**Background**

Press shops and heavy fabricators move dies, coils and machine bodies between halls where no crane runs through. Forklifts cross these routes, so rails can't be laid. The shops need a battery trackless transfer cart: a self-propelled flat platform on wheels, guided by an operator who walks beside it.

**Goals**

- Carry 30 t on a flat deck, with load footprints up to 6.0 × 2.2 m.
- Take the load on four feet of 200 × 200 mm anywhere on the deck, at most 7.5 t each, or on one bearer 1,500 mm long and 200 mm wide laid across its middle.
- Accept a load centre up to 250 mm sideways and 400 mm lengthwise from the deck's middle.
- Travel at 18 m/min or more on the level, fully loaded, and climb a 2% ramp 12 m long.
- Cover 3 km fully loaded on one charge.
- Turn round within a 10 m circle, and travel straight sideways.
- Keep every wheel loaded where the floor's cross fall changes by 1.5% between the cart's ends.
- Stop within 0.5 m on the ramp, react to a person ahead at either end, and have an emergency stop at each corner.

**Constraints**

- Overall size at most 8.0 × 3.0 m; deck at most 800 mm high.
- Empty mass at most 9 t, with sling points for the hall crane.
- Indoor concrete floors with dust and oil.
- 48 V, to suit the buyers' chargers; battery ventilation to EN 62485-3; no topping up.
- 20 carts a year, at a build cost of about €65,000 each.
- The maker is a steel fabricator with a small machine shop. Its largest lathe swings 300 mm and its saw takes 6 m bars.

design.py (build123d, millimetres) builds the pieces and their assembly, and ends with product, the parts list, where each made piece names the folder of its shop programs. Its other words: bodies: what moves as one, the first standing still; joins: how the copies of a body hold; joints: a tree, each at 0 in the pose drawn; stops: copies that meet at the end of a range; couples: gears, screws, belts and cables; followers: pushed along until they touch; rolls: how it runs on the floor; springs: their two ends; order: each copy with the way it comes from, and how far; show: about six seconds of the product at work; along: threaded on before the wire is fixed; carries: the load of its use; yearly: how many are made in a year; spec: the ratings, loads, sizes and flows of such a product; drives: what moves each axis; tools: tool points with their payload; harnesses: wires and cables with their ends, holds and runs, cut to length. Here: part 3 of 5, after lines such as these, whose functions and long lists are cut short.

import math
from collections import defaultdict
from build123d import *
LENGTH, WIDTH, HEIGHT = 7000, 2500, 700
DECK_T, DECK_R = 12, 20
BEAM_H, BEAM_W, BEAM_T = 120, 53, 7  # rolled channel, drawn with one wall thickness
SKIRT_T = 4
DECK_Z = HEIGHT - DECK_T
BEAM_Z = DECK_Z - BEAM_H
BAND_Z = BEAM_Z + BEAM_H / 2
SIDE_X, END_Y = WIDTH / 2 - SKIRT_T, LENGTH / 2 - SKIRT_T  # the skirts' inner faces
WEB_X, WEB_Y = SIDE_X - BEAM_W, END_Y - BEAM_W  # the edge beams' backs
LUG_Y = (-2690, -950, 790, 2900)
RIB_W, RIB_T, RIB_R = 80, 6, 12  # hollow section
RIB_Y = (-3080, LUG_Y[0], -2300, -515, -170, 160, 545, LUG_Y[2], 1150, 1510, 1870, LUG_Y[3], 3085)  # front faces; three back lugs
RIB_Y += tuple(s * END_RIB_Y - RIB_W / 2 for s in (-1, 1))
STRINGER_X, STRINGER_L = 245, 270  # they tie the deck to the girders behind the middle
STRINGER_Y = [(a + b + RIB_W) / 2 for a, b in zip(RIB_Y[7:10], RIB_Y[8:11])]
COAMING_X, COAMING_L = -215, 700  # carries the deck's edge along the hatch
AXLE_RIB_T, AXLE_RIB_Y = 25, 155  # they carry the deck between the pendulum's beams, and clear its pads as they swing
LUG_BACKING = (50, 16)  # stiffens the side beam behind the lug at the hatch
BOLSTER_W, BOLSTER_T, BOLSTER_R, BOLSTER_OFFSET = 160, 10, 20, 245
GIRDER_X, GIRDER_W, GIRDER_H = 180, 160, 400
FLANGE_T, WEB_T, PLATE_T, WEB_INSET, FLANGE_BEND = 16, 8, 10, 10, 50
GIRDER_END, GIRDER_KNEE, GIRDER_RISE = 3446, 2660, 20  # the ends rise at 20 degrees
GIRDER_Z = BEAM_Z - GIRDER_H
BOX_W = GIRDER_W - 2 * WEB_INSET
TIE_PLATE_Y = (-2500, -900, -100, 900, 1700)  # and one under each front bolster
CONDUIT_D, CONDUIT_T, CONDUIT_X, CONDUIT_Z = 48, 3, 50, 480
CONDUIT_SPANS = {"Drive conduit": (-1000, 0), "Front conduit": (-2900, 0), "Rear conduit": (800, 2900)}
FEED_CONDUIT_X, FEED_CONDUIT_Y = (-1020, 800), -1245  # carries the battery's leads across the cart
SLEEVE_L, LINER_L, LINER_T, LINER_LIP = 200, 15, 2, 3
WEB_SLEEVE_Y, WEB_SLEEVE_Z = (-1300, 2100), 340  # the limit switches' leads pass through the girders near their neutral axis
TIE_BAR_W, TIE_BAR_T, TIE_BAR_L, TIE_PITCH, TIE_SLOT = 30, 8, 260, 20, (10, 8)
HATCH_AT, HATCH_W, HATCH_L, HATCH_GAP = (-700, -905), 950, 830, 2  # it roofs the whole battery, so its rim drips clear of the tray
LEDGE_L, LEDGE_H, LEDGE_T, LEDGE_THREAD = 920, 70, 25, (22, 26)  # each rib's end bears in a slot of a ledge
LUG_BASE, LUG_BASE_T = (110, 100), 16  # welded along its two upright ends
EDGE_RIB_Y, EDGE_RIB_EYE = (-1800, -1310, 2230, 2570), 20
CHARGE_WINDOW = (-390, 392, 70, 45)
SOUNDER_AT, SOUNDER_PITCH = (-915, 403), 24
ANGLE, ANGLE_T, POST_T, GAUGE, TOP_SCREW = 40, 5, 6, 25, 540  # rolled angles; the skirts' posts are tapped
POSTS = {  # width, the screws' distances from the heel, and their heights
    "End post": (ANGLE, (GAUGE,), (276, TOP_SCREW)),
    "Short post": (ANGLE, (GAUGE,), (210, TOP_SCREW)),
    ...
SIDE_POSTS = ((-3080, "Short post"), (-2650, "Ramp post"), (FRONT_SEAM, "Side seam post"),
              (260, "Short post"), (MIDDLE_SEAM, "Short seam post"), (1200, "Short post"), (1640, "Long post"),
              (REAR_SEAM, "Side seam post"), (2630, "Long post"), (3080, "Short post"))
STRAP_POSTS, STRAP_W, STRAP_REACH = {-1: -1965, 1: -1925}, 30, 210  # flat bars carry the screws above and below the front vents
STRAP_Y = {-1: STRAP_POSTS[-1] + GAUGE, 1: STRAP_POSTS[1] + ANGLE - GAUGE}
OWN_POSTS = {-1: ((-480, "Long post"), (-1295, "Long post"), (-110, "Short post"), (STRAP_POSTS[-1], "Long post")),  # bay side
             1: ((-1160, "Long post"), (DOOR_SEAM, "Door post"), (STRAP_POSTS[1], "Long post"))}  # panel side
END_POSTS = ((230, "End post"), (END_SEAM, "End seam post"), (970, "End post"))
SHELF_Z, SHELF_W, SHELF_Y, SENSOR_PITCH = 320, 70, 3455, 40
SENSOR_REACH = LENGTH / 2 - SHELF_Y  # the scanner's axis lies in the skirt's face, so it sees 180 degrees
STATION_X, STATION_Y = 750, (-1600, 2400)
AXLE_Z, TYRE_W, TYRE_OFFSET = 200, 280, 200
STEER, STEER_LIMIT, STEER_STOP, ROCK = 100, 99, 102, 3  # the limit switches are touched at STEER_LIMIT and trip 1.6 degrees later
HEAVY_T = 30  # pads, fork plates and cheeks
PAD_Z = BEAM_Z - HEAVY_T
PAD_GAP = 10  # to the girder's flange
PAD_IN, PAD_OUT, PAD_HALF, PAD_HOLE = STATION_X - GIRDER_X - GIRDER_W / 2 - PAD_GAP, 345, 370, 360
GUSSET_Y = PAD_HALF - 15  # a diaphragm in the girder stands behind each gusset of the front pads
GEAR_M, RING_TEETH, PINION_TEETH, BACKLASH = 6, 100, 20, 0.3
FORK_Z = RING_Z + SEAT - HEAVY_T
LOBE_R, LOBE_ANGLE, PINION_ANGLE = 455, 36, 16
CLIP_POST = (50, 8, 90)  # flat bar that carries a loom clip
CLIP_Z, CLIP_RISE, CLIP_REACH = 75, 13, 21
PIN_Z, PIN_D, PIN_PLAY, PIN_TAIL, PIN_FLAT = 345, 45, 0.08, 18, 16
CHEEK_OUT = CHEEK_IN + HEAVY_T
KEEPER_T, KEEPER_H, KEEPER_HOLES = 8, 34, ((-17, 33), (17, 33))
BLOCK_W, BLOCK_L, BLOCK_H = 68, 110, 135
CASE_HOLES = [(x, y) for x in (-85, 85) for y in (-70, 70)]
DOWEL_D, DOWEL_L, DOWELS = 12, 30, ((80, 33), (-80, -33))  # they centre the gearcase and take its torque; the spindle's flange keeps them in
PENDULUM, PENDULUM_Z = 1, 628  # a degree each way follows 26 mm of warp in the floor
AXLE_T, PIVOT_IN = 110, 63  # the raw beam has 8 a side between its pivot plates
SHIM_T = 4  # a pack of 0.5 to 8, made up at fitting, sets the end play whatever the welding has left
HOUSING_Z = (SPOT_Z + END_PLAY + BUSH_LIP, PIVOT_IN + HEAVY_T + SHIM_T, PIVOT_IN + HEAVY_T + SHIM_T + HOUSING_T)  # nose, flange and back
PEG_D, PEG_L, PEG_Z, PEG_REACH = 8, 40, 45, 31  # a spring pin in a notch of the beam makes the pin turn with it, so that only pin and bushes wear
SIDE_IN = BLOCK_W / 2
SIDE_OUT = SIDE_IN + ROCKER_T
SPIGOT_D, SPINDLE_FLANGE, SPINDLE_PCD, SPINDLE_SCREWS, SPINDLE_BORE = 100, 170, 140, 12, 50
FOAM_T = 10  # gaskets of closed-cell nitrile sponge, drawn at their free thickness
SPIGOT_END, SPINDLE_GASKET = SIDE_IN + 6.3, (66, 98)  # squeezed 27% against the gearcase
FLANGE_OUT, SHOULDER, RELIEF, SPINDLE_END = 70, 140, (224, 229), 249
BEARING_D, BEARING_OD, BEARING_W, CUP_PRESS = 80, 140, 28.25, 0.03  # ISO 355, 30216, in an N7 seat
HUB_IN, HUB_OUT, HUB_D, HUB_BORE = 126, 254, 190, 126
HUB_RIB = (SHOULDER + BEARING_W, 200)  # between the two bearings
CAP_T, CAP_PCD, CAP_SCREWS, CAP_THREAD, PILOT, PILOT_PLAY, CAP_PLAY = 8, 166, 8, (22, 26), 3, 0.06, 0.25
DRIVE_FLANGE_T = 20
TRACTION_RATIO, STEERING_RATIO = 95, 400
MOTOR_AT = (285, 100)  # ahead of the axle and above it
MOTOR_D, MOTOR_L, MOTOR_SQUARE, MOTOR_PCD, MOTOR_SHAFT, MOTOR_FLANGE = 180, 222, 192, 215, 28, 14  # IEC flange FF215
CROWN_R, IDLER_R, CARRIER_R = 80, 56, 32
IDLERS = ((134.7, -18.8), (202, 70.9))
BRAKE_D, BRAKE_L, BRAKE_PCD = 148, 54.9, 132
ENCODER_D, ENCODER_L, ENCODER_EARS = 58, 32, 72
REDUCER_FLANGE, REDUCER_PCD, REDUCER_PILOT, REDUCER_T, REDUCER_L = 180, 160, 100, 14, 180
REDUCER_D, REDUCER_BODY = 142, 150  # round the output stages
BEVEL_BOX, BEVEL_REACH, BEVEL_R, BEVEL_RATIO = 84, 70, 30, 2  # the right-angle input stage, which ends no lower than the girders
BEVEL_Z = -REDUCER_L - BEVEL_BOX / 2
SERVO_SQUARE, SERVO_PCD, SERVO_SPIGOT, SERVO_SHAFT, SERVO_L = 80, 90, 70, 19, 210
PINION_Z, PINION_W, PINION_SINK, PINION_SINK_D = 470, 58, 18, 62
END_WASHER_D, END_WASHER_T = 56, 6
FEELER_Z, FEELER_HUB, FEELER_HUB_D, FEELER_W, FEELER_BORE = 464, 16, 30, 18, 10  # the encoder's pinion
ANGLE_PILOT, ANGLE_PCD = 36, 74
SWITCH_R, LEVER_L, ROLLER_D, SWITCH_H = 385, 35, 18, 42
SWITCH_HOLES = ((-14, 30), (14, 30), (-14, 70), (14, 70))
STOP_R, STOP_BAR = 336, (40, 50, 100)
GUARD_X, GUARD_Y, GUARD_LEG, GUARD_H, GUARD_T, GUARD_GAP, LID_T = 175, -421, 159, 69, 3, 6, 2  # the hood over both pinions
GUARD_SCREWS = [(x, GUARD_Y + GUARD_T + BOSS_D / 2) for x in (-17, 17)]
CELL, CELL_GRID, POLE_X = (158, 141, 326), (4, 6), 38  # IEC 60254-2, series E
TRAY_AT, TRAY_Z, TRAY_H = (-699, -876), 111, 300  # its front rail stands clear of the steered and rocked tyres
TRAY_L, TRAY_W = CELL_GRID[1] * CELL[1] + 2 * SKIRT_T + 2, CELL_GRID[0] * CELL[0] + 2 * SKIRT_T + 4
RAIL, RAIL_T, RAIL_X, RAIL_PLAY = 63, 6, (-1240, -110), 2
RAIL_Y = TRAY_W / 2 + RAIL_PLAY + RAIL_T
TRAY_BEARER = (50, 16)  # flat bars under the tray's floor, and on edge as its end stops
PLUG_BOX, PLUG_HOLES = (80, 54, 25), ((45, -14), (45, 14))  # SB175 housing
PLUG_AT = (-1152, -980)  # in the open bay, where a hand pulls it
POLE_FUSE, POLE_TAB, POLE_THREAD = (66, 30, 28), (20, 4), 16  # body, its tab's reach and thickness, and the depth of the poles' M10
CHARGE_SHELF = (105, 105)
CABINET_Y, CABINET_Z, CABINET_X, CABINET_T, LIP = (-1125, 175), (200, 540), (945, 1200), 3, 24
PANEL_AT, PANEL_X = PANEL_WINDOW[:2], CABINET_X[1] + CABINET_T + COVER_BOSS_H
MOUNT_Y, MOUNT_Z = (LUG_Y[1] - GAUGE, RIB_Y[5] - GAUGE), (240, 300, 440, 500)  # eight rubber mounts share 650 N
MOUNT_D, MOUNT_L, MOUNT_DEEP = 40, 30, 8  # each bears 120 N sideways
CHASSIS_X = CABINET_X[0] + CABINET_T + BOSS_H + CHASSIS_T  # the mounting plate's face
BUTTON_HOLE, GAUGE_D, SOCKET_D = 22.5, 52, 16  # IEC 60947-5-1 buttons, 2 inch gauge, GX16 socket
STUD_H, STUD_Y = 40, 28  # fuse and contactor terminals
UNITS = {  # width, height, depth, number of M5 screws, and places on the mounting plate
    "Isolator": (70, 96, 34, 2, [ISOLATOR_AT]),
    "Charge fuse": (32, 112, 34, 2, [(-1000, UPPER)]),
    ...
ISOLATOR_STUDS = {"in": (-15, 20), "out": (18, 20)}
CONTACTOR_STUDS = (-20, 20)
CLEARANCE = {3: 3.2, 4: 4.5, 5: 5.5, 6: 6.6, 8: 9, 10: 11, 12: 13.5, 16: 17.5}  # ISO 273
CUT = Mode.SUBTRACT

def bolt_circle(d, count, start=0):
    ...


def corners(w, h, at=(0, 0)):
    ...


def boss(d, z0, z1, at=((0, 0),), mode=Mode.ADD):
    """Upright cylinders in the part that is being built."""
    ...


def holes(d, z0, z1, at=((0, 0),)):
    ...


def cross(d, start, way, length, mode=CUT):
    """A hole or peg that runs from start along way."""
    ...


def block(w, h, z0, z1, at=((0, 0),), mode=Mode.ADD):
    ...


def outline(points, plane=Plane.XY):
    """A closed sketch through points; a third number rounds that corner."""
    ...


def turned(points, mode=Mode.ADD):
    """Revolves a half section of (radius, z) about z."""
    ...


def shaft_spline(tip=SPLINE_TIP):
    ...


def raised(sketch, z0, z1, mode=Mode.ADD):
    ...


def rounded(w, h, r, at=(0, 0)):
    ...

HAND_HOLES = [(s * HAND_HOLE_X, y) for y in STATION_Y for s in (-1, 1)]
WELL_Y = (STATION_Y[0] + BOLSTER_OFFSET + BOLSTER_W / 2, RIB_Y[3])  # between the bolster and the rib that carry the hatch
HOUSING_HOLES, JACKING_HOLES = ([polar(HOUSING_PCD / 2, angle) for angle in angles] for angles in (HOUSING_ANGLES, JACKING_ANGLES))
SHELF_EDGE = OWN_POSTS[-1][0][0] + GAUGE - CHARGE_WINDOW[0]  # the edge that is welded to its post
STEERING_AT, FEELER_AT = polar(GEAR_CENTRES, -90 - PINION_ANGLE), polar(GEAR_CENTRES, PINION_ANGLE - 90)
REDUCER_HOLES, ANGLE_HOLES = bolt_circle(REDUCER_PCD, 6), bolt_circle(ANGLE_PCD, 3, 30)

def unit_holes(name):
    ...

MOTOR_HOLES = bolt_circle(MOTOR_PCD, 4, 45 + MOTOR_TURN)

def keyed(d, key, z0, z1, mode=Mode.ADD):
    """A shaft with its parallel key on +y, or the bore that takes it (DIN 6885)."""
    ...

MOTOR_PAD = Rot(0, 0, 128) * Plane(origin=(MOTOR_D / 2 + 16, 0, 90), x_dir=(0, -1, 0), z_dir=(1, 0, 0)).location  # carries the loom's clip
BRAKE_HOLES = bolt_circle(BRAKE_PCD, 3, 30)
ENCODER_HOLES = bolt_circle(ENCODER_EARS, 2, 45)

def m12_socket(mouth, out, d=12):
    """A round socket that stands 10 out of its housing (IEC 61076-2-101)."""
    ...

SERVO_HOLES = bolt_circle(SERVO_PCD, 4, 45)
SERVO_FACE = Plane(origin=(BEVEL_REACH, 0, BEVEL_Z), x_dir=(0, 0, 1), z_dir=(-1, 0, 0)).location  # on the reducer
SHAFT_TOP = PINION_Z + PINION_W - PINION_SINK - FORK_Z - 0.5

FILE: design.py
def make_steering_reducer():
    pilot, face, inward = (REDUCER_PILOT - PILOT_PLAY) / 2, (BEVEL_REACH, 0, BEVEL_Z), (-1, 0, 0)
    with BuildPart() as case:
        turned([(0, 12), (pilot - 1, 12), (pilot, 11), (pilot, 0), (REDUCER_FLANGE / 2, 0), (REDUCER_FLANGE / 2, -REDUCER_T), (REDUCER_D / 2, -REDUCER_T),
                (REDUCER_D / 2, -REDUCER_BODY, 5), (50, -REDUCER_BODY), (50, -REDUCER_L), (0, -REDUCER_L)])
        raised(rounded(BEVEL_REACH + BEVEL_BOX / 2, BEVEL_BOX, 4, ((BEVEL_REACH - BEVEL_BOX / 2) / 2, 0)), -REDUCER_L - BEVEL_BOX, -REDUCER_L)
        turned([(0, 12), (27.55, 12), (27.55, -19.9), (59, -19.9), (59, -140.1), (39, -140.1), (39, -160), (10.05, -160),
                (10.05, BEVEL_Z + 22.1), (BEVEL_R + 3, BEVEL_Z + 22.1), (BEVEL_R + 3, BEVEL_Z - 20), (0, BEVEL_Z - 20)], CUT)
        cross(32.1, face, inward, BEVEL_REACH)
        cross(SERVO_SPIGOT, face, inward, 3.5)
        for z, y in SERVO_HOLES:
            cross(5, (BEVEL_REACH, y, BEVEL_Z + z), inward, 14)
        holes(CLEARANCE[10], -REDUCER_T, 0, REDUCER_HOLES)
    return case.part


def make_steering_output():
    shoulder = PINION_Z - FORK_Z
    with BuildPart() as shaft:
        turned([(0, shoulder), (27.5, shoulder), (27.5, -20), (58, -20), (58, -140), (38, -140), (38, -159), (0, -159)])
        raised(shaft_spline(), shoulder, SHAFT_TOP)
        holes(12, SHAFT_TOP - 28, SHAFT_TOP)
        holes(12.1, -159, -135)
    return shaft.part


def make_steering_sun():
    r, small = BEVEL_R, BEVEL_R - 10
    with BuildPart() as shaft:  # the first sun, on the bevel wheel
        turned([(0, -135.1), (6, -135.1), (6, -159.1), (10, -159.1), (10, BEVEL_Z + 22), (r, BEVEL_Z + 22), (r, BEVEL_Z + r / BEVEL_RATIO),
                (small, BEVEL_Z + small / BEVEL_RATIO), (0, BEVEL_Z + small / BEVEL_RATIO)])
    return shaft.part


def make_steering_input():
    cone = [(r / BEVEL_RATIO - 0.3, BEVEL_REACH - r) for r in (BEVEL_R, BEVEL_R - 10)]
    with BuildPart() as sleeve:
        turned([(0, 4), (16, 4), (16, cone[0][1] - 2), *cone, (0, cone[1][1])])
        keyed(SERVO_SHAFT, 6, 0, 36, CUT)
    return sleeve.part


SERVO_POWER, SERVO_CONTROL, SERVO_ANGLE = (SERVO_SQUARE / 2 + 10, 0, -50), (SERVO_SQUARE / 2 + 10, 0, -85), (0, 0, -SERVO_L - 10)


def make_servo_stator():
    with BuildPart() as stator:  # its drive lies in the tail
        raised(rounded(SERVO_SQUARE, SERVO_SQUARE, 6), -SERVO_L, 0)
        block(32, 32, -SERVO_L, -10, corners(SERVO_SQUARE, SERVO_SQUARE), CUT)
        boss(SERVO_SPIGOT - 0.04, 0, 3)
        holes(46, -118, -14)
        holes(58, -166, -126)
        holes(20.06, -126, 3)
        holes(CLEARANCE[5], -10, 0, SERVO_HOLES)
        m12_socket(SERVO_POWER, (1, 0, 0), 23)
        m12_socket(SERVO_CONTROL, (1, 0, 0))
        m12_socket(SERVO_ANGLE, (0, 0, -1))
    return stator.part


def make_servo_rotor():
    with BuildPart() as rotor:
        keyed(SERVO_SHAFT, 6, 4, 35)
        boss(20, -162, 4)
        boss(44, -117.9, -14.1)  # magnets
        boss(56, -136, -130)  # brake disc
        boss(40, -162, -160)  # encoder disc
    return rotor.part


ANGLE_SOCKET = (10, 0, -76)


def make_angle_encoder():
    with BuildPart() as encoder:
        boss(ENCODER_D, -66, 0)
        boss(ANGLE_PCD + 16, -6, 0)
        turned([(0, 0), (ANGLE_PILOT / 2 - 0.1, 0), (ANGLE_PILOT / 2 - 0.1, HEAVY_T - 1), (ANGLE_PILOT / 2 - 1, HEAVY_T), (0, HEAVY_T)])
        holes(12.06, -30, HEAVY_T)
        holes(44, -34, -30)
        holes(CLEARANCE[8], -6, 0, ANGLE_HOLES)
        m12_socket(ANGLE_SOCKET, (0, 0, -1))
    return encoder.part


def make_angle_shaft():
    shoulder = FEELER_Z - FORK_Z
    with BuildPart() as shaft:
        boss(42, -33.9, -30.1)
        boss(12, -31, shoulder)
        boss(FEELER_BORE - 0.02, shoulder, shoulder + 25)
        block(2, FEELER_BORE, shoulder + 2, shoulder + 25, [(FEELER_BORE / 2, 0)], CUT)  # flat for the set screw
    return shaft.part


SWITCH_SOCKET = (0, 95, -SWITCH_H / 2)


def make_limit_switch():
    with BuildPart() as switch:
        raised(rounded(40, 105, 4, (0, 32.5)), -SWITCH_H, 0)
        boss(22, -SWITCH_H - 8, -SWITCH_H)
        holes(8, -SWITCH_H - 8, -SWITCH_H + 10)
        holes(CLEARANCE[5], -SWITCH_H, 0, SWITCH_HOLES)
        m12_socket(SWITCH_SOCKET, (0, 1, 0))
    return switch.part


def make_switch_lever():
    with BuildPart() as lever:
        boss(8, -SWITCH_H - 14, -SWITCH_H + 10)
        raised(rounded(LEVER_L + 16, 16, 7, (LEVER_L / 2, 0)), -SWITCH_H - 20, -SWITCH_H - 12)
        boss(ROLLER_D, -SWITCH_H - 50, -SWITCH_H - 20, [(LEVER_L, 0)])
    return lever.part


# ================================================================ Bought electrics

POLE_TOP = CELL[2] + 12


def make_cell():
    with BuildPart() as cell:
        block(*CELL[:2], 0, CELL[2])
        chamfer(cell.edges().filter_by(Plane.XY), 4)
        boss(24, CELL[2], POLE_TOP, [(-POLE_X, 0), (POLE_X, 0)])
        holes(10, POLE_TOP - POLE_THREAD, POLE_TOP, [(-POLE_X, 0), (POLE_X, 0)])
        boss(34, CELL[2], CELL[2] + 10)  # relief valve
    return cell.part


POLE_FUSE_LEAD = (POLE_TAB[0] + POLE_FUSE[0] - 16, POLE_FUSE[1] / 2, POLE_FUSE[2] / 2)


def make_main_fuse():
    length, w, h = POLE_FUSE
    with BuildPart() as fuse:
        boss(w, 0, POLE_TAB[1])
        block(POLE_TAB[0], w, 0, POLE_TAB[1], [(POLE_TAB[0] / 2, 0)])
        block(length, w, 0, h, [(POLE_TAB[0] + length / 2, 0)])
        holes(CLEARANCE[10], 0, POLE_TAB[1])
    return fuse.part


def make_cell_link(length=CELL[0] - 2 * POLE_X):
    with BuildPart() as link:
        boss(30, 0, 16, [(-length / 2, 0), (length / 2, 0)])
        block(length, 13, 2, 14)
    return link.part


def make_row_link():
    return make_cell_link(CELL[1])


def make_power_socket():
    length, w, h = PLUG_BOX
    with BuildPart() as socket:
        block(length, w, 0, h, [(length / 2, 0)])
        block(44, w / 2 - 5, 3, h - 3, [(0, s * (w / 4 - 0.5)) for s in (-1, 1)], CUT)
        holes(CLEARANCE[6], 0, h, PLUG_HOLES)
    return socket.part


def make_charge_socket():
    with BuildPart() as socket:
        add(make_power_socket())
        for s in (-1, 1):  # pilot contacts
            cross(2, (0, 0, PLUG_BOX[2] / 2 + s * 5), (1, 0, 0), 20)
    return socket.part


def operator(collar, high):
    """The body of a 22 mm panel switch."""
    turned([(0, -17), (11, -17), (11, 0), (collar / 2, 0), (collar / 2, high - 1.2), (collar / 2 - 1.2, high), (0, high)])


def make_stop_collar():
    with BuildPart() as collar:
        operator(29.5, 11)
        holes(18, 5, 11)
    return collar.part


def make_stop_button():
    with BuildPart() as head:
        turned([(0, 5), (9, 5), (9, 20), (20, 20, 1.5), (20, 39, 9.5), (0, 39)])
    return head.part

def make_key_switch():
    with BuildPart() as switch:
        operator(30, 9)
        boss(19, 9, 11)
        block(2, 8, 11, 22)
        extrude(outline([(-12, 20, 7), (12, 20, 7), (12, 40, 7), (-12, 40, 7)], Plane.YZ), 1, both=True)
    return switch.part


def make_mode_selector():
    with BuildPart() as switch:
        operator(30, 9)
        boss(23, 9, 13)
        raised(rounded(7, 26, 3), 13, 27)
    return switch.part


def make_reset_button():
    with BuildPart() as button:
        operator(30, 10)
        boss(23, 10, 12)
    return button.part


def make_isolator_handle():
    with BuildPart() as handle:
        operator(44, 8)
        raised(rounded(12, 50, 5), 8, 30)
        block(8.2, 8.2, -17, 4, mode=CUT)
    return handle.part


CONTACT_DEPTH = 47


def make_contact_block():
    with BuildPart() as contacts:
        raised(rounded(29.5, 29.5, 2), -19, -13)
        holes(22, -17, -13)
        block(20, 38, -CONTACT_DEPTH, -19)
        holes(4, -CONTACT_DEPTH, 8 - CONTACT_DEPTH, corners(10, 20))  # push-in terminals
    return contacts.part


def make_charge_gauge():
    with BuildPart() as gauge:
        turned([(0, -40), (GAUGE_D / 2, -40), (GAUGE_D / 2, 0), (29, 0), (28, 5), (24, 5), (24, 3), (0, 3)])
        block(34, 10, 2, 3, mode=CUT)  # bar display
        block(10, 10, -40, -31, mode=CUT)
    return gauge.part


HANDSET_PINS = bolt_circle(9, 8)


def make_handset_socket():
    with BuildPart() as socket:
        turned([(0, -12), (SOCKET_D / 2, -12), (SOCKET_D / 2, 0), (12, 0), (12, 3), (9, 3), (9, 16), (6.6, 16), (6.6, 4), (0, 4)])
        boss(1, 4, 12, HANDSET_PINS)
    return socket.part


AERIAL_SOCKET = (0, 0, -20)


def make_aerial():
    with BuildPart() as aerial:
        turned([(0, AERIAL_SOCKET[2]), (3.2, AERIAL_SOCKET[2]), (3.2, -12), (SOCKET_D / 2, -12), (SOCKET_D / 2, 0), (16, 0), (16, 6), (11, 10), (9, 55, 6), (0, 55)])
    return aerial.part


SENSOR_HOLES = [(s * SENSOR_PITCH / 2, 0) for s in (-1, 1)]
SENSOR_SOCKET = (0, 41, 15)


def make_scanner():
    with BuildPart() as scanner:
        raised(rounded(62, 62, 6), 0, 44)
        raised(rounded(52, SENSOR_REACH + 25, 6, (0, -(SENSOR_REACH + 25) / 2)), 35, 44)  # its nose carries the optics out through the skirt
        holes(5, 0, 10, SENSOR_HOLES)
        m12_socket(SENSOR_SOCKET, (0, 1, 0))
    return scanner.part


def make_scanner_window():
    with BuildPart() as optics:
        with Locations((0, -SENSOR_REACH, 44)):
            Cone(23, 21, 33, align=(Align.CENTER, Align.CENTER, Align.MIN))
        fillet(optics.edges().sort_by(Axis.Z)[-1], 4)
    return optics.part


def make_beacon():
    with BuildPart() as base:
        turned([(0, 0), (32, 0), (32, 26), (28, 32), (0, 32)])
        cross(30, (0, -27.5, 26), (0, -1, 0), SENSOR_REACH - 22, Mode.ADD)  # the spot lamp
        fillet(base.edges().sort_by(Axis.Y)[0], 8)
        holes(5, 0, 10, SENSOR_HOLES)
        m12_socket(SENSOR_SOCKET, (0, 1, 0))
    return base.part


def make_beacon_lens():
    with BuildPart() as lens:
        turned([(0, 32), (27, 32), (25, 92, 12), (0, 92)])
    return lens.part


SOUNDER_SOCKET = (45, 0, -34)


def make_sounder():
    with BuildPart() as sounder:
        block(44, 24, -14, 0)
        turned([(0, -14), (36, -14), (36, -56), (30, -56), (12, -44), (0, -44)])
        holes(6, -11, 0, [(s * SOUNDER_PITCH / 2, 0) for s in (-1, 1)])
        m12_socket(SOUNDER_SOCKET, (1, 0, 0))
    return sounder.part


HEADER_H = 8
HEADERS = {  # middle and poles of each unit's plug-in terminal headers
    "Contactor": {"coil": (0, -38, 4)},
    "Traction controller": {"control": (-40, 20, 6), "encoder": (45, 20, 4)},
    "Converter": {"in": (-35, -10, 4), "out": (35, -10, 2)},
    "Radio receiver": {"bus": (0, -10, 9)},
    "Safety relay": {"in": (0, 14, 15), "out": (0, -24, 6), "travel": (15, 36, 7), "pilot": (-33, -24, 2)},
    "PLC": {"io": (0, -10, 16), "travel": (30, 30, 4)},
}
RADIO_SOCKET = (0, 28, UNITS["Radio receiver"][2] + HEADER_H)  # SMA
STUDS = {  # thread and places of the studs that take ring terminals
    "Isolator": (8, ISOLATOR_STUDS),
    **{name: (8, {"out": (0, -STUD_Y)}) for name in UNITS if name.endswith("fuse")},
    "Traction controller": (6, {"B+": (-62, -36), "B-": (-36, -36), "M+": (32, -36), "M-": (58, -36)}),
    "Negative bar": (8, {str(k + 1): (27 * (k - 4), 6) for k in range(9)}),
}
TERMINAL_H, STUD_L, LUG_T = 6, 12, 1


def make_unit(name):
    """A unit on the mounting plate: foot, case, studs and headers."""
    w, h, deep, _, _ = UNITS[name]
    with BuildPart() as unit:
        raised(rounded(w, h, 3), 0, 4)
        raised(rounded(w, h - 26, 3), 4, deep)
        holes(CLEARANCE[5], 0, 4, unit_holes(name))
        if name in STUDS:
            d, places = STUDS[name]
            boss(2 * d + 2, deep, deep + TERMINAL_H, places.values())
            boss(d, deep, deep + TERMINAL_H + STUD_L, places.values())
        if name == "Isolator":
            block(8, 8, deep, PANEL_X + CABINET_T - CHASSIS_X)  # shaft to the handle
        if name == "Radio receiver":
            boss(6.4, deep, RADIO_SOCKET[2], [RADIO_SOCKET[:2]])
        if name == "Contactor":
            boss(44, deep, 80, [(0, -8)])  # coil
        if terminals := busbar_terminals(name):
            boss(20, deep, STUD_H, terminals)
            holes(8, STUD_H - 14, STUD_H, terminals)
        for x, y, poles in HEADERS.get(name, {}).values():
            block(5.08 * poles + 3, 12, deep, deep + HEADER_H, [(x, y)])
            block(5.08 * poles + 0.4, 9, deep, deep + HEADER_H, [(x, y)], CUT)
    return unit.part


def busbar_terminals(name):
    return [(y, STUD_Y) for y in CONTACTOR_STUDS] if name == "Contactor" else [(0, STUD_Y)] * name.endswith("fuse")


# ================================================================ Cargo

WEIGHT, WEIGHT_EAR, WEIGHT_STEP = (1030, 560, 256), (115, 490), 62
WEIGHTS_AT = ((255, -2375, -24), (235, -1360, -10), (230, -760, -10), (255, 555, -12))


def make_test_weight():
    with BuildPart() as weight:
        block(*WEIGHT[:2], 0, WEIGHT[2])
        block(WEIGHT[0] + 2 * WEIGHT_EAR[0], WEIGHT_EAR[1], WEIGHT_STEP, WEIGHT[2])  # slings pass under the ears
        chamfer(weight.edges().filter_by(Axis.Z), 6)
    return weight.part


# ================================================================ Where each copy stands, what it moves with, and when it is fitted

PLACES, BODIES = defaultdict(list), defaultdict(list, frame=[])
JOINS, JOINTS, COUPLES, FOLLOWERS, STOPS, SPRINGS, DRIVES, WHEELS, ORDER = ([] for _ in range(9))
UP, DOWN = (0, 0, 1), (0, 0, -1)
FLIP = Rot(180, 0, 0)
SIDES = (-1, 1)
ENDS = (Rot(0, 0, 0), Rot(0, 0, 180))  # the rear end is the front end turned round


def frame_at(origin, x_dir, z_dir):
    return Plane(origin=origin, x_dir=x_dir, z_dir=z_dir).location


def across(x=0, y=0, z=0):
    """x runs along the cart, y up, and z across it to the right."""
    return frame_at((x, y, z), (0, 1, 0), (1, 0, 0))


def facing(x=0, y=0, z=0):
    """x runs across the cart, y up, and z toward the front."""
    return frame_at((x, y, z), (1, 0, 0), (0, -1, 0))


def point(place, *local):
    return [round(v, 3) for v in (place * Pos(*local)).position]


def way(place, *local):
    return [round(v, 5) for v in (place * Pos(*local)).position - place.position]


def put(piece, place, body="frame"):
    PLACES[piece].append(place)
    BODIES[body].append(f"{piece}-{len(PLACES[piece])}")
    return BODIES[body][-1]


def place_of(copy):
    piece, _, number = copy.rpartition("-")
    return PLACES[piece][int(number) - 1]


def fit(steps, names, come_from=None, travel=None):
    steps.append({"put": names if isinstance(names, list) else [names], **({"from": list(come_from), "travel": travel} if come_from else {})})
    return names


def fit_group(steps, name, inner, come_from, travel):
    steps.append({"group": name, "steps": inner})
    fit(steps, "@" + name, come_from, travel)


def join(how, copy, *others):
    JOINS.extend([copy, other, how] for other in others)
    return copy


def weld(piece, place, *others, body="frame"):
    return join("weld", put(piece, place, body), *others)  # MAG fillets with a throat of 0.7 x the thinner wall, 8 at most


def screw_on(steps, screw, place, points, z=0, body="frame"):
    """Screws whose heads bear at height z of that place, and point down it.

    All are class 10.9, set with medium threadlocker unless they carry current or hold a skirt, cover or panel.
    """
    names = [put(screw, place * Pos(x, y, z), body) for x, y in points]
    return fit(steps, names, way(place, 0, 0, 1), int(screw.rpartition("x")[2]) + 5)


# All four modules steer, and 1 and 2 drive as well. Each module's own -y points at the nearer end of the cart.
MODULES = {1: Pos(STATION_X, STATION_Y[0]), 2: Pos(-STATION_X, STATION_Y[1]) * ENDS[1],
           3: Pos(-STATION_X, STATION_Y[0]), 4: Pos(STATION_X, STATION_Y[1]) * ENDS[1]}
OUTBOARD = {1: 1, 2: 1, 3: -1, 4: -1}  # along the module's own x
CARRIERS = {1: "frame", 2: "axle", 3: "frame", 4: "axle"}
BOLSTER_Y = [y + s * BOLSTER_OFFSET for y in STATION_Y for s in SIDES]  # two bolsters, and the pendulum axle's two beams
DIAPHRAGM_Y = BOLSTER_Y + [STATION_Y[0] + s * GUSSET_Y for s in SIDES]
LOOM_CLIP_X = GIRDER_X - STATION_X - 30  # the fixed end of a loom's slack bend
LANES = {"charging": CHARGE_WINDOW[0], "front": 290, "drive 1": 360, "drive 2": 430, "rear": 500}  # where the looms cross the right girder
RIB_BAR_X, END_BAR_X = 700, 600
END_BAR = Pos(0, -GIRDER_KNEE, GIRDER_Z + FLANGE_T) * Rot(-GIRDER_RISE, 0, 0) * Pos(0, -580, -FLANGE_T)  # under the girders' rising ends
FORK_POST = (52, -275)
PAD_POSTS = {k: at * Pos(-70 * OUTBOARD[k] - CLIP_REACH / 2, 335, PAD_Z) * FLIP for k, at in MODULES.items()}
GIRDER_POSTS = {k: at * Pos(OUTBOARD[k] * LOOM_CLIP_X - CLIP_REACH / 2, CLIP_RISE + CLIP_POST[1] / 2, BEAM_Z) for k, at in MODULES.items()}
ON_POST = frame_at((CLIP_REACH / 2, -CLIP_POST[1] / 2, CLIP_Z - CLIP_REACH), UP, (0, -1, 0))  # a clip's place on its post
BARS, CLIPS, FRAME = {}, {}, {}
LOOM_CLIPS, CLOSING = [], []  # clips and covers go on after the looms are laid


def hinge(name, on, moves, at, axis, **more):
    JOINTS.append({"name": name, "type": "hinge", "on": on, "moves": moves, "at": point(at, 0, 0, 0), "axis": list(axis), **more})


def fit_pin(steps, pivot, body):
    """A rocker's pin with its keeper and nipple; z of pivot runs toward the pin's tail."""
    tail = way(pivot, 0, 0, 1)
    fit(steps, put("Rocker pin", pivot, body), tail, 200)
    fit(steps, put("Keeper plate", pivot * Pos(0, 0, CHEEK_OUT), body), way(pivot, 0, 1, 0), 20)
    screw_on(steps, "Cap screw M8x20", pivot, KEEPER_HOLES, CHEEK_OUT + KEEPER_T, body)
    fit(steps, put("Grease nipple", pivot * Pos(0, 0, CHEEK_OUT + PIN_TAIL), body), tail, 15)


def press_bushes(steps, pivot, eye, body):
    for end in (pivot, pivot * FLIP):
        fit(steps, join("press", put("Rocker bush", end * Pos(0, 0, -BLOCK_L / 2), body), eye), way(end, 0, 0, -1), 60)


def weld_axle(beams, modules):
    """Two beams with the pads of two modules. The rings' seats and bolt circles are cut after the last weld: the front ones on the finished frame."""
    steps, body = [], CARRIERS[modules[0]]
    fit(steps, beams[0])
    pads = fit(steps, [weld("Module pad", MODULES[k] * ENDS[OUTBOARD[k] < 0] * Pos(0, 0, PAD_Z), *beams, body=body) for k in modules], DOWN, 50)
    fit(steps, beams[1], UP, 50)
    for k, pad in zip(modules, pads):
        at, ray = MODULES[k], LOBE_ANGLE + STEER_STOP - 90
        fit(steps, [weld("Steering stop", at * Rot(0, 0, e * ray) * Pos(e * STOP_R, STOP_BAR[1] / 2, PAD_Z - STOP_BAR[2]), pad, body=body) for e in SIDES], DOWN, 50)
        fit(steps, weld("Clip post", PAD_POSTS[k], pad, body=body), DOWN, 50)
    return steps, pads


def hang_pendulum(pivots, beams, flanges):
    """Pins and bushes go in after welding and painting, up between the girders; with the frame on jacks they come out the same way."""
    for pivot in pivots:
        steps, aside = [], [[40, 0, 0], [0, 0, -HEIGHT]]  # past the conduit
        pin = fit(steps, put("Pendulum pin", pivot, "axle"))
        fit(steps, join("press", put("Spring pin", pivot * across(PEG_REACH, 0, PEG_Z), "axle"), pin), way(pivot, 1, 0, 0), PEG_L)
        ORDER.extend([{"group": pin.lower(), "steps": steps}, {"put": ["@" + pin.lower()], "path": [way(pivot, 0, 0, 200), *aside]}])
        for end in (pivot, pivot * FLIP):
            steps, inward = [], way(end, *DOWN)
            housing = fit(steps, put("Pivot housing", end))
            fit(steps, join("press", put("Rocker bush", end * Pos(0, 0, HOUSING_Z[0])), housing), inward, 40)
            fit(steps, put("Pivot shim", end * Pos(0, 0, HOUSING_Z[1] - SHIM_T)), inward, 50)
            fit(steps, put("Grease nipple", end * Pos(0, 0, HOUSING_Z[2])), way(end, *UP), 15)
            ORDER.extend([{"group": housing.lower(), "steps": steps}, {"put": ["@" + housing.lower()], "path": [way(end, 0, 0, 55), *aside]}])
            ORDER.append({"put": screw_on([], "Cap screw M8x35", end, HOUSING_HOLES, HOUSING_Z[2]), "path": [way(end, 0, 0, 55), *aside]})
    hinge("pendulum", "frame", "axle", pivots[0], (0, 1, 0), range=[-PENDULUM, PENDULUM], holds_by="load")  # the floor sets it
    STOPS.extend({"joint": "pendulum", "at": s * PENDULUM, "between": [beams[0], flanges[s]]} for s in SIDES)


def weld_frame():
    """The frame is welded upside down on its deck."""
    deck = fit(ORDER, put("Deck plate", Pos(0, 0, DECK_Z)))
    beams = {}
    for s in SIDES:
        for e in SIDES:
            beams[s, e] = fit(ORDER, weld("Bay beam" if s == e == -1 else "Side beam", frame_at((s * WEB_X, e * END_Y / 2, BAND_Z), (0, 0, s), (0, 1, 0)), deck), DOWN, 150)
        join("weld", beams[s, -1], beams[s, 1])

    def beam(s, y):
        return beams[s, 1 if y > 0 else -1]

    end_beams = fit(ORDER, [weld("Cross beam", end * frame_at((0, -WEB_Y, BAND_Z), UP, (1, 0, 0)), deck, beam(-1, e), beam(1, e)) for end, e in zip(ENDS, SIDES)], DOWN, 150)
    ribs = fit(ORDER, [weld("Cross rib", across(0, y + RIB_W / 2, BAND_Z), deck, beam(-1, y), beam(1, y)) for y in RIB_Y], DOWN, 150)
    coaming = fit(ORDER, weld("Hatch coaming", facing(COAMING_X, WELL_Y[1], BAND_Z), deck, ribs[3]), DOWN, 150)
    short_rib = fit(ORDER, weld("Short rib", across(0, LUG_Y[1] + RIB_W / 2, BAND_Z), deck, coaming, beams[1, -1]), DOWN, 150)
    stiffeners = {-1: [coaming], 1: []}
    for s in SIDES:
        stiffeners[s] += fit(ORDER, [weld("Stringer", facing(s * STRINGER_X, y + STRINGER_L / 2, BAND_Z), deck) for y in STRINGER_Y], DOWN, 150)
        places = [Pos(0, STATION_Y[1]) * ENDS[s < 0] * facing(0, y, BEAM_Z) for y in (-AXLE_RIB_Y, AXLE_RIB_Y + AXLE_RIB_T)]
        stiffeners[s] += fit(ORDER, [weld("Axle rib", at, deck, beams[s, 1]) for at in places], DOWN, 150)
    FRAME["rings"] = fit(ORDER, [weld("Hand hole ring", Pos(x, y, DECK_Z - PLATE_T), deck) for x, y in HAND_HOLES], DOWN, 150)
    bolsters = [weld("Bolster", across(0, y, BAND_Z), deck, beam(-1, y), beam(1, y)) for y in BOLSTER_Y[:2]]
    steps, pads = weld_axle(bolsters, (1, 3))
    feed = fit(steps, weld("Feed conduit", across(FEED_CONDUIT_X[0], FEED_CONDUIT_Y, BEAM_Z + CONDUIT_D / 2), *pads), UP, 50)
    fit_group(ORDER, "front axle", steps, DOWN, 150)
    ledges = [weld("Hatch ledge", facing(HATCH_AT[0], y, DECK_Z), carrier) for y, carrier in ((WELL_Y[0] + LEDGE_T, bolsters[1]), (WELL_Y[1], ribs[3]))]
    FRAME["well"] = bolsters[1], ribs[3], *fit(ORDER, ledges, UP, 100)
    doubler = fit(ORDER, weld("Beam doubler", across(-WEB_X), deck, beams[-1, -1], ribs[3], bolsters[1]), DOWN, 150)
    backing = fit(ORDER, weld("Lug backing", facing(LUG_BACKING[0] / 2 - WEB_X, WELL_Y[1], BEAM_Z + LUG_BACKING[1] / 2), beams[-1, -1], ribs[3], doubler), DOWN, 50)
    pivots = [frame_at((0, y, PENDULUM_Z), (s, 0, 0), (0, -s, 0)) for y, s in zip(BOLSTER_Y[2:], SIDES)]  # both pins go in from between the beams
    axle_beams = [put("Axle beam", pivot * Pos(0, 0, -AXLE_T / 2), "axle") for pivot in pivots]
    fit_group(ORDER, "rear axle", weld_axle(axle_beams, (2, 4))[0], DOWN, 150)  # it lies bare on the deck while the girders go over it

    tops, bottoms, webs, sleeves, spine, foot = {}, {}, {}, [], [], GIRDER_Z + FLANGE_T
    ties = {y: put("Tie plate", facing(0, y + PLATE_T / 2, foot)) for y in (*BOLSTER_Y[:2], *TIE_PLATE_Y)}
    ties.update({at.position.Y: put("Pivot plate", at) for at in [pivot * Pos(0, 0, z) for pivot in pivots for z in (PIVOT_IN, -PIVOT_IN - HEAVY_T)]})
    for s, k in zip(SIDES, (2, 1)):
        x, steps = s * GIRDER_X, []
        tops[s] = fit(steps, weld("Top flange", Pos(x, 0, BEAM_Z - FLANGE_T), *ribs, short_rib, *stiffeners[s], *bolsters))
        diaphragms = fit(steps, [weld("Diaphragm", facing(x, y + PLATE_T / 2, foot), tops[s]) for y in DIAPHRAGM_Y], DOWN, 50)
        for w in (s, -s):  # the outer web first; the inner one is welded through the box's open bottom
            webs[s, w] = fit(steps, weld("Girder web", across(x + w * (BOX_W - WEB_T) / 2 - WEB_T / 2, 0, foot), tops[s], *diaphragms), (w, 0, 0), 50)
        bottoms[s] = fit(steps, weld("Bottom flange", Pos(x, 0, GIRDER_Z), webs[s, -1], webs[s, 1]), DOWN, 350)
        for end, end_beam in zip(ENDS, end_beams):
            fit(steps, weld("Girder cap", Pos(x, 0) * end * facing(0, -GIRDER_END, BEAM_Z), webs[s, -1], webs[s, 1], end_beam), way(end, 0, -1, 0), 30)
        fit(steps, [weld("Clip post", at, tops[s]) for at in GIRDER_POSTS.values() if s * at.position.X > 0], UP, 30)
        sleeves += fit(steps, [weld("Cable sleeve", across(x - SLEEVE_L / 2, y, WEB_SLEEVE_Z), webs[s, -1], webs[s, 1]) for y in WEB_SLEEVE_Y], (s, 0, 0), SLEEVE_L)
        fit_group(spine, f"girder {k}", steps, (s, 0, 0), 50)
        join("weld", webs[s, -s], *ties.values())
        if s < 0:
            fit(spine, list(ties.values()), (1, 0, 0), 50)

    tubes = []

    def tube(piece, x, y0, y1):
        tubes.append((weld(piece, facing(x, y1, CONDUIT_Z), *[plate for y, plate in ties.items() if y0 < y < y1]), x, (y0, y1)))
        return tubes[-1][0]

    middle = sum(STATION_Y)
    start, end = CONDUIT_SPANS["Drive conduit"]
    fit(spine, [tube("Drive conduit", -CONDUIT_X, start, end), tube("Front conduit", CONDUIT_X, *CONDUIT_SPANS["Front conduit"])], (0, -1, 0), LENGTH / 2)
    fit(spine, [tube("Drive conduit", CONDUIT_X, middle - end, middle - start), tube("Rear conduit", -CONDUIT_X, *CONDUIT_SPANS["Rear conduit"])], (0, 1, 0), LENGTH / 2)
    for s, y in zip(SIDES, BOLSTER_Y[1:3]):
        fit(spine, tube("Cable sleeve", s * CONDUIT_X, y - SLEEVE_L / 2, y + SLEEVE_L / 2), (0, s, 0), SLEEVE_L)
    bar_z = BEAM_Z + TIE_BAR_T / 2
    BARS.update({name: weld("Tie bar", across(GIRDER_X + 40, y, bar_z), tops[1]) for name, y in LANES.items()})
    BARS.update({f"{name} end": weld("Tie bar", end * END_BAR * across(-TIE_BAR_L / 2, 0, -TIE_BAR_T / 2), *bottoms.values()) for name, end in zip(("front", "rear"), ENDS)})
    fit(spine, [BARS[name] for name in LANES], UP, 30)
    fit(spine, [BARS["front end"], BARS["rear end"]], DOWN, 30)
    fit_group(ORDER, "spine", spine, DOWN, 150)

    for s, pad in zip((1, -1), pads):
        gussets = [place_of(pad) * facing(-PAD_IN - PAD_GAP - WEB_INSET, e * GUSSET_Y + PLATE_T / 2) for e in SIDES]
        fit(ORDER, [weld("Pad gusset", at, pad, webs[s, s]) for at in gussets], (s, 0, -1), 100)

    for s in SIDES:
        under = BEAM_Z - TIE_BAR_T / 2
        BARS["rib", s] = fit(ORDER, weld("Tie bar", Pos(s * RIB_BAR_X, RIB_Y[3] + BEAM_W * (s > 0)) * ENDS[s < 0] * facing(0, 0, under), ribs[3]), DOWN, 450)
        for k, (end, end_beam) in enumerate(zip(ENDS, end_beams), 1):
            BARS[k, s] = fit(ORDER, weld("Tie bar", end * facing(s * END_BAR_X, TIE_BAR_L + 6 - END_Y, under), end_beam), DOWN, 450)

    posts, side_posts = [], {}
    for s in SIDES:
        for y, name in (*SIDE_POSTS, *OWN_POSTS[s]):
            gauges = POSTS[name][1]
            posts.append(weld(name, Pos(s * SIDE_X, y) * Rot(0, 0, s * 90) * Pos(-sum(gauges) / len(gauges), 0), beam(s, y)))
            side_posts[s, y] = posts[-1]
    for end, end_beam in zip(ENDS, end_beams):
        for x, name in END_POSTS:
            gauges = POSTS[name][1]
            posts += [weld(name, end * Pos(s * x - sum(gauges) / len(gauges), -END_Y), end_beam) for s in SIDES]
    for s, e, turn in ((-1, -1, 0), (1, -1, 90), (1, 1, 180), (-1, 1, 270)):
        posts.append(weld("Corner post", Pos(s * SIDE_X, e * END_Y) * Rot(0, 0, turn), beam(s, e)))
    fit(ORDER, posts, DOWN, 50)
    for s in SIDES:
        places = [frame_at((s * (SIDE_X - POST_T / 2), STRAP_Y[s], z), (1, 0, 0), (0, 1, 0)) for z in POSTS["Long post"][2]]
        fit(ORDER, [weld("Skirt strap", at, side_posts[s, STRAP_POSTS[s]]) for at in places], (s, 0, 0), 20)
    fit(ORDER, [weld("Sensor hanger", end * Pos(0, -SHELF_Y, SHELF_Z - SKIRT_T) * Rot(0, 0, -90), end_beam) for end, end_beam in zip(ENDS, end_beams)], DOWN, 300)

    rails = []
    for s in SIDES:  # the battery's rails hang from the side beam and the left girder
        y = TRAY_AT[1] + s * RAIL_Y
        post = fit(ORDER, weld("Bay post", Pos(RAIL_X[0], y) * Rot(0, 0, -90 * (s < 0)), beam(-1, y)), DOWN, 50)
        rails.append(fit(ORDER, weld("Battery rail", frame_at((RAIL_X[s > 0], y, TRAY_Z - RAIL_T), (0, -s, 0), (-s, 0, 0)), post, bottoms[-1]), DOWN, 80))
    fit(ORDER, [weld("Tray bearer", Pos(*TRAY_AT) * facing(s * CELL[1], RAIL_Y - RAIL, TRAY_Z - TRAY_BEARER[1] / 2), *rails) for s in SIDES], DOWN, 30)
    stop_x = (TRAY_L + TRAY_BEARER[1]) / 2 + RAIL_PLAY
    stops = [weld("Tray stop", Pos(*TRAY_AT) * facing(s * stop_x, RAIL_Y - RAIL / 2, TRAY_Z + TRAY_BEARER[0] / 2), *rails) for s in SIDES]
    fit(ORDER, stops[1], (-1, 0, 0), RAIL_X[1] - RAIL_X[0])
    fit(ORDER, stops[0], (-1, 0, 0), 150)
    FRAME["rails"] = rails
    fit(ORDER, weld("Socket shelf", Pos(4 - SIDE_X, CHARGE_WINDOW[0], CHARGE_WINDOW[1] - PLUG_BOX[2] / 2 - PLATE_T), side_posts[-1, OWN_POSTS[-1][0][0]]), (-1, 0, 0), 100)
    fit(ORDER, weld("Socket shelf", frame_at((*PLUG_AT, BEAM_Z - SHELF_EDGE - CHARGE_SHELF[1]), (0, -1, 0), (-1, 0, 0)), backing), DOWN, 50)
    fit(ORDER, [weld("Cabinet hanger", Pos(CABINET_X[0] - MOUNT_L, y + GAUGE) * ENDS[1], carrier) for y, carrier in zip(MOUNT_Y, (short_rib, ribs[5]))], DOWN, 450)

    for s in SIDES:
        floor = s * (WEB_X + BEAM_T)
        fit(ORDER, [weld("Edge rib", frame_at((floor, y + s * DECK_T / 2, BAND_Z), (s, 0, 0), (0, -s, 0)), beam(s, y)) for y in EDGE_RIB_Y], (s, 0, 0), 70)
        for y in LUG_Y:
            at, steps = frame_at((floor, y, BAND_Z), (0, s, 0), (s, 0, 0)), []
            base = fit(steps, weld("Lug base", at, beam(s, y)))
            lug = fit(steps, weld("Lug", at * Pos(0, 0, LUG_BASE_T) * Rot(0, 0, 40 * s), base), (s, 0, 0), 20)
            fit_group(ORDER, lug.lower(), steps, (s, 0, 0), 70)

    for e in SIDES:  # once the frame is painted
        liners = [join("press", put("Conduit bush", frame_at((x, span[e > 0], CONDUIT_Z), UP, (0, e, 0))), conduit) for conduit, x, span in tubes]
        ORDER.append({"put": liners, "path": [[0, 20 * e, 0], [0, 0, -HEIGHT]]})
        liners = [join("press", put("Conduit bush", place_of(sleeve) * (Pos(0, 0, SLEEVE_L) if e > 0 else FLIP)), sleeve) for sleeve in sleeves]
        ORDER.append({"put": liners, "path": [[20 * e, 0, 0], [0, 0, -HEIGHT]]})
        liner = join("press", put("Conduit bush", frame_at((FEED_CONDUIT_X[e > 0], FEED_CONDUIT_Y, BEAM_Z + CONDUIT_D / 2), UP, (e, 0, 0))), feed)
        ORDER.append({"put": [liner], "path": [[20 * e, 0, 0], [0, 200, 0], [0, 0, -HEIGHT]]})
    hang_pendulum(pivots, axle_beams, tops)


def build_hub(steps, at, rocker, wheel, driven):
    """One spindle with its wheel; z of at runs outward along the axle."""
    out, inward = way(at, 0, 0, 1), way(at, 0, 0, -1)
    inner = []
    spindle = fit(inner, put("Spindle", at, rocker))
    if driven:  # the spindle's bore is shut against the gearcase, or plugged
        fit(inner, join("glue", put("Spindle gasket", at * Pos(0, 0, SPIGOT_END - FOAM_T), rocker), spindle), inward, 20)
    else:
        fit(inner, join("press", put("Core plug", at * Pos(0, 0, SPIGOT_END), rocker), spindle), inward, 20)
    fit_group(steps, spindle.lower(), inner, out, 40)
    screw_on(steps, "Cap screw M12x35", at, bolt_circle(SPINDLE_PCD, SPINDLE_SCREWS), FLANGE_OUT, rocker)
    inner = []
    centre = fit(inner, put("Wheel centre", at, wheel))
    tyre = at * Pos(0, 0, TYRE_OFFSET)
    tread = put("Tyre tread", tyre, wheel)
    fit(inner, [join("press", put("Tyre band", tyre, wheel), centre), tread], inward, TYRE_W + 10)
    for seat, come_from in ((at * Pos(0, 0, HUB_RIB[0]) * FLIP, inward), (at * Pos(0, 0, HUB_RIB[1]), out)):
        fit(inner, [join("press", put("Bearing cup", seat, wheel), centre), put("Bearing cone", seat, rocker)], come_from, 110)
    fit(inner, join("press", put("Hub seal", at * Pos(0, 0, HUB_IN + 1), wheel), centre), inward, 70)
    fit_group(steps, wheel, inner, out, 180)
    fit(steps, put("Locknut", at * Pos(0, 0, HUB_RIB[1] + BEARING_W), rocker), out, 80)
    cap_z = HUB_OUT + DRIVE_FLANGE_T * driven
    if driven:
        fit(steps, put("Half-shaft", at, wheel), out, 240)
        fit(steps, put("Drive flange", at * Pos(0, 0, HUB_OUT), wheel), out, 60)
    fit(steps, put("Hub cap", at * Pos(0, 0, cap_z), wheel), out, 60)  # cap and flange are bedded in flange sealant
    screw_on(steps, "Cap screw M10x45" if driven else "Cap screw M10x25", at, bolt_circle(CAP_PCD, CAP_SCREWS), cap_z + CAP_T, wheel)
    return tread


def geared(follows, drive, ratio, follower, driver, unit=True):
    COUPLES.append({"follows": follows, "drive": drive, "ratio": ratio, "between": [follower, driver], **({"unit": True} if unit else {})})


def build_traction(steps, k, axle, side):
    """Reducer, motor, brake and encoder, on the rocker."""
    rocker, rotor, right = f"rocker {k}", f"traction rotor {k}", way(axle, 0, 0, 1)
    head = axle * Pos(*MOTOR_AT)
    case = put("Gearcase", axle, rocker)
    outputs = [put("Side gear", axle, f"wheel {k}a"), put("Side gear", axle * Rot(0, 180, 0), f"wheel {k}b")]
    train, joint = [put("Differential", axle, f"cage {k}")], f"drive {k}"
    hinge(joint, rocker, f"cage {k}", axle, (1, 0, 0))
    geared(f"differential {k}b", f"differential {k}a", -1, outputs[1], outputs[0])  # in steering the two wheels roll opposite ways
    for piece, at, name, ratio in (("Idler", axle * Pos(*IDLERS[0]), f"idler {k}a", -CROWN_R / IDLER_R), ("Idler", axle * Pos(*IDLERS[1]), f"idler {k}b", -1),
                                   ("Planet carrier", head, f"carrier {k}", -IDLER_R / CARRIER_R), ("Sun shaft", head, rotor, TRACTION_RATIO * CARRIER_R / CROWN_R)):
        train.append(put(piece, at, name))
        hinge(name, rocker, name, at, (1, 0, 0))
        geared(name, joint, ratio, train[-1], train[-2])
        joint = name
    fit(steps, [case, *outputs, *train], way(axle, 1, 0, 0), 260)
    fit(steps, [join("press", put("Dowel", axle * Pos(x, y, SIDE_OUT), rocker), side, case) for x, y in DOWELS], right, 45)
    screw_on(steps, "Cap screw M12x40", axle, CASE_HOLES, SIDE_OUT, rocker)
    motor = head * Pos(0, 0, SIDE_IN)
    brake, encoder = motor * Pos(0, 0, MOTOR_L), motor * Pos(0, 0, MOTOR_L + BRAKE_L)
    pair = fit(steps, [put("Motor stator", motor, rocker), put("Motor rotor", motor, rotor)], right, 80)
    screw_on(steps, "Cap screw M12x35", motor, MOTOR_HOLES, MOTOR_FLANGE, rocker)
    CLIPS[rocker] = clip_on(steps, motor * MOTOR_PAD, "Motor clip", rocker)
    fit(steps, [put("Brake body", brake, rocker), put("Brake disc", brake, rotor), put("Brake lever", brake, rocker)], right, 90)
    screw_on(steps, "Cap screw M6x65", brake, BRAKE_HOLES, BRAKE_L, rocker)
    fit(steps, [put("Motor encoder", encoder, rocker), put("Encoder hub", encoder, rotor)], right, 50)
    screw_on(steps, "Set screw M4x6", encoder * across(0, 0, ENCODER_L + 4), [(0, 0)], 12, rotor)
    screw_on(steps, "Button screw M4x10", encoder, ENCODER_HOLES, 2, rocker)
    # 14 N m x 95 x 0.85 = 1130 N m; 1500 rpm / 95 = 95 degrees a second, or 20 m a minute.
    DRIVES.append({"joint": f"drive {k}", "by": pair, "rated": 1130, "peak": 1700, "speed": 95, "brake": True})


def in_mesh(centre):
    """The turn that sets a pinion's teeth into the ring's."""
    angle = math.degrees(math.atan2(centre[1], centre[0]))
    return Rot(0, 0, 180 + 180 / PINION_TEETH + angle * (1 + RING_TEETH / PINION_TEETH))

def build_steering(k, at, ring):
    """The steering gearmotor and the angle encoder hang from the fork plate; their pinions walk round the fixed ring.

    At full lock the pinion's screw stands clear of the pad, and the reducer can be drawn down out of the pinion.
    """
    fork, output, sun, rotor, feeler = (f"{name} {k}" for name in ("fork", "steering pinion", "steering sun", "steering rotor", "encoder pinion"))
    reducer, mesh = at * Pos(*STEERING_AT, FORK_Z), in_mesh(STEERING_AT)
    servo, seat = reducer * SERVO_FACE, at * Pos(*STEERING_AT, PINION_Z)
    gearing = [put("Steering reducer", reducer, fork), put("Steering output", reducer * mesh, output), put("Steering sun", reducer, sun), put("Steering input", servo, rotor)]
    steps = []
    fit(steps, gearing, DOWN, 100)
    screw_on(steps, "Cap screw M10x35", reducer * FLIP, REDUCER_HOLES, REDUCER_T, fork)
    pinion = fit(steps, put("Steering pinion", seat * mesh, output), UP, 60)
    fit(steps, put("End washer", seat * Pos(0, 0, PINION_W - PINION_SINK), output), UP, 30)
    screw_on(steps, "Cap screw M12x30", seat, [(0, 0)], PINION_W - PINION_SINK + END_WASHER_T, output)

    encoder = at * Pos(*FEELER_AT, FORK_Z)
    hub = at * Pos(*FEELER_AT, FEELER_Z) * in_mesh(FEELER_AT) * Rot(0, 0, 180)
    fit(steps, [put("Angle encoder", encoder, fork), put("Angle shaft", hub * Pos(0, 0, FORK_Z - FEELER_Z), feeler)], DOWN, 70)
    screw_on(steps, "Cap screw M8x20", encoder * Rot(0, 180, 0), ANGLE_HOLES, 6, fork)
    wheel = fit(steps, put("Encoder pinion", hub, feeler), UP, 40)
    screw_on(steps, "Set screw M5x10", hub * across(0, 0, FEELER_HUB / 2), [(0, 0)], FEELER_BORE / 2 + 9, feeler)

    hood, top = [], at * Pos(0, 0, FORK_Z + HEAVY_T)
    guard = fit(hood, put("Pinion guard", top * frame_at((0, GUARD_Y, 0), UP, (0, 1, 0)), fork))
    fit(hood, [weld("Plate boss", top * Pos(x, y), guard, body=fork) for x, y in GUARD_SCREWS], DOWN, 20)
    fit(hood, weld("Guard lid", top * Pos(0, 0, GUARD_H), guard, body=fork), UP, 20)
    fit_group(steps, guard.lower(), hood, way(at, 0, -1, 0), GUARD_LEG + 20)
    screw_on(steps, "Cap screw M6x40", top * Rot(0, 180, 0), GUARD_SCREWS, HEAVY_T, fork)
    pair = fit(steps, [put("Servo stator", servo, fork), put("Servo rotor", servo, rotor)], way(servo, 0, 0, -1), 45)
    screw_on(steps, "Cap screw M5x20", servo * FLIP, SERVO_HOLES, 10, fork)

    for name, axis_at in ((output, reducer), (sun, reducer * Pos(0, 0, -REDUCER_L)), (rotor, servo), (feeler, encoder)):
        hinge(name, fork, name, axis_at, way(axis_at, *UP))
    geared(output, f"steer {k}", RING_TEETH / PINION_TEETH, pinion, ring, unit=False)
    geared(feeler, f"steer {k}", RING_TEETH / PINION_TEETH, wheel, ring, unit=False)
    geared(sun, output, STEERING_RATIO / BEVEL_RATIO, gearing[2], gearing[1])
    geared(rotor, sun, BEVEL_RATIO, gearing[3], gearing[2])
    # 3.2 N m x 2000 x 0.75 = 4800 N m; 3000 rpm / 2000 = 9 degrees a second. Steering at rest asks 3100 N m under 112 kN,
    # 4800 under 159 kN, and 6000 for ten seconds with the load in the worst corner of its window.
    DRIVES.append({"joint": f"steer {k}", "by": pair, "rated": 4800, "peak": 7200, "speed": 9, "brake": True})
    return steps


def clip_on(steps, at, piece, body="frame", path=()):
    """A loom's clip and its screw; path goes on from where the clip has left its seat."""
    clip, screw = put(piece, at, body), put("Button screw M6x12", at * Pos(CLIP_REACH, 0, 2), body)
    steps += [{"put": [copy], "path": [way(at, 0, 0, 20), *path]} for copy in (clip, screw)]
    return clip
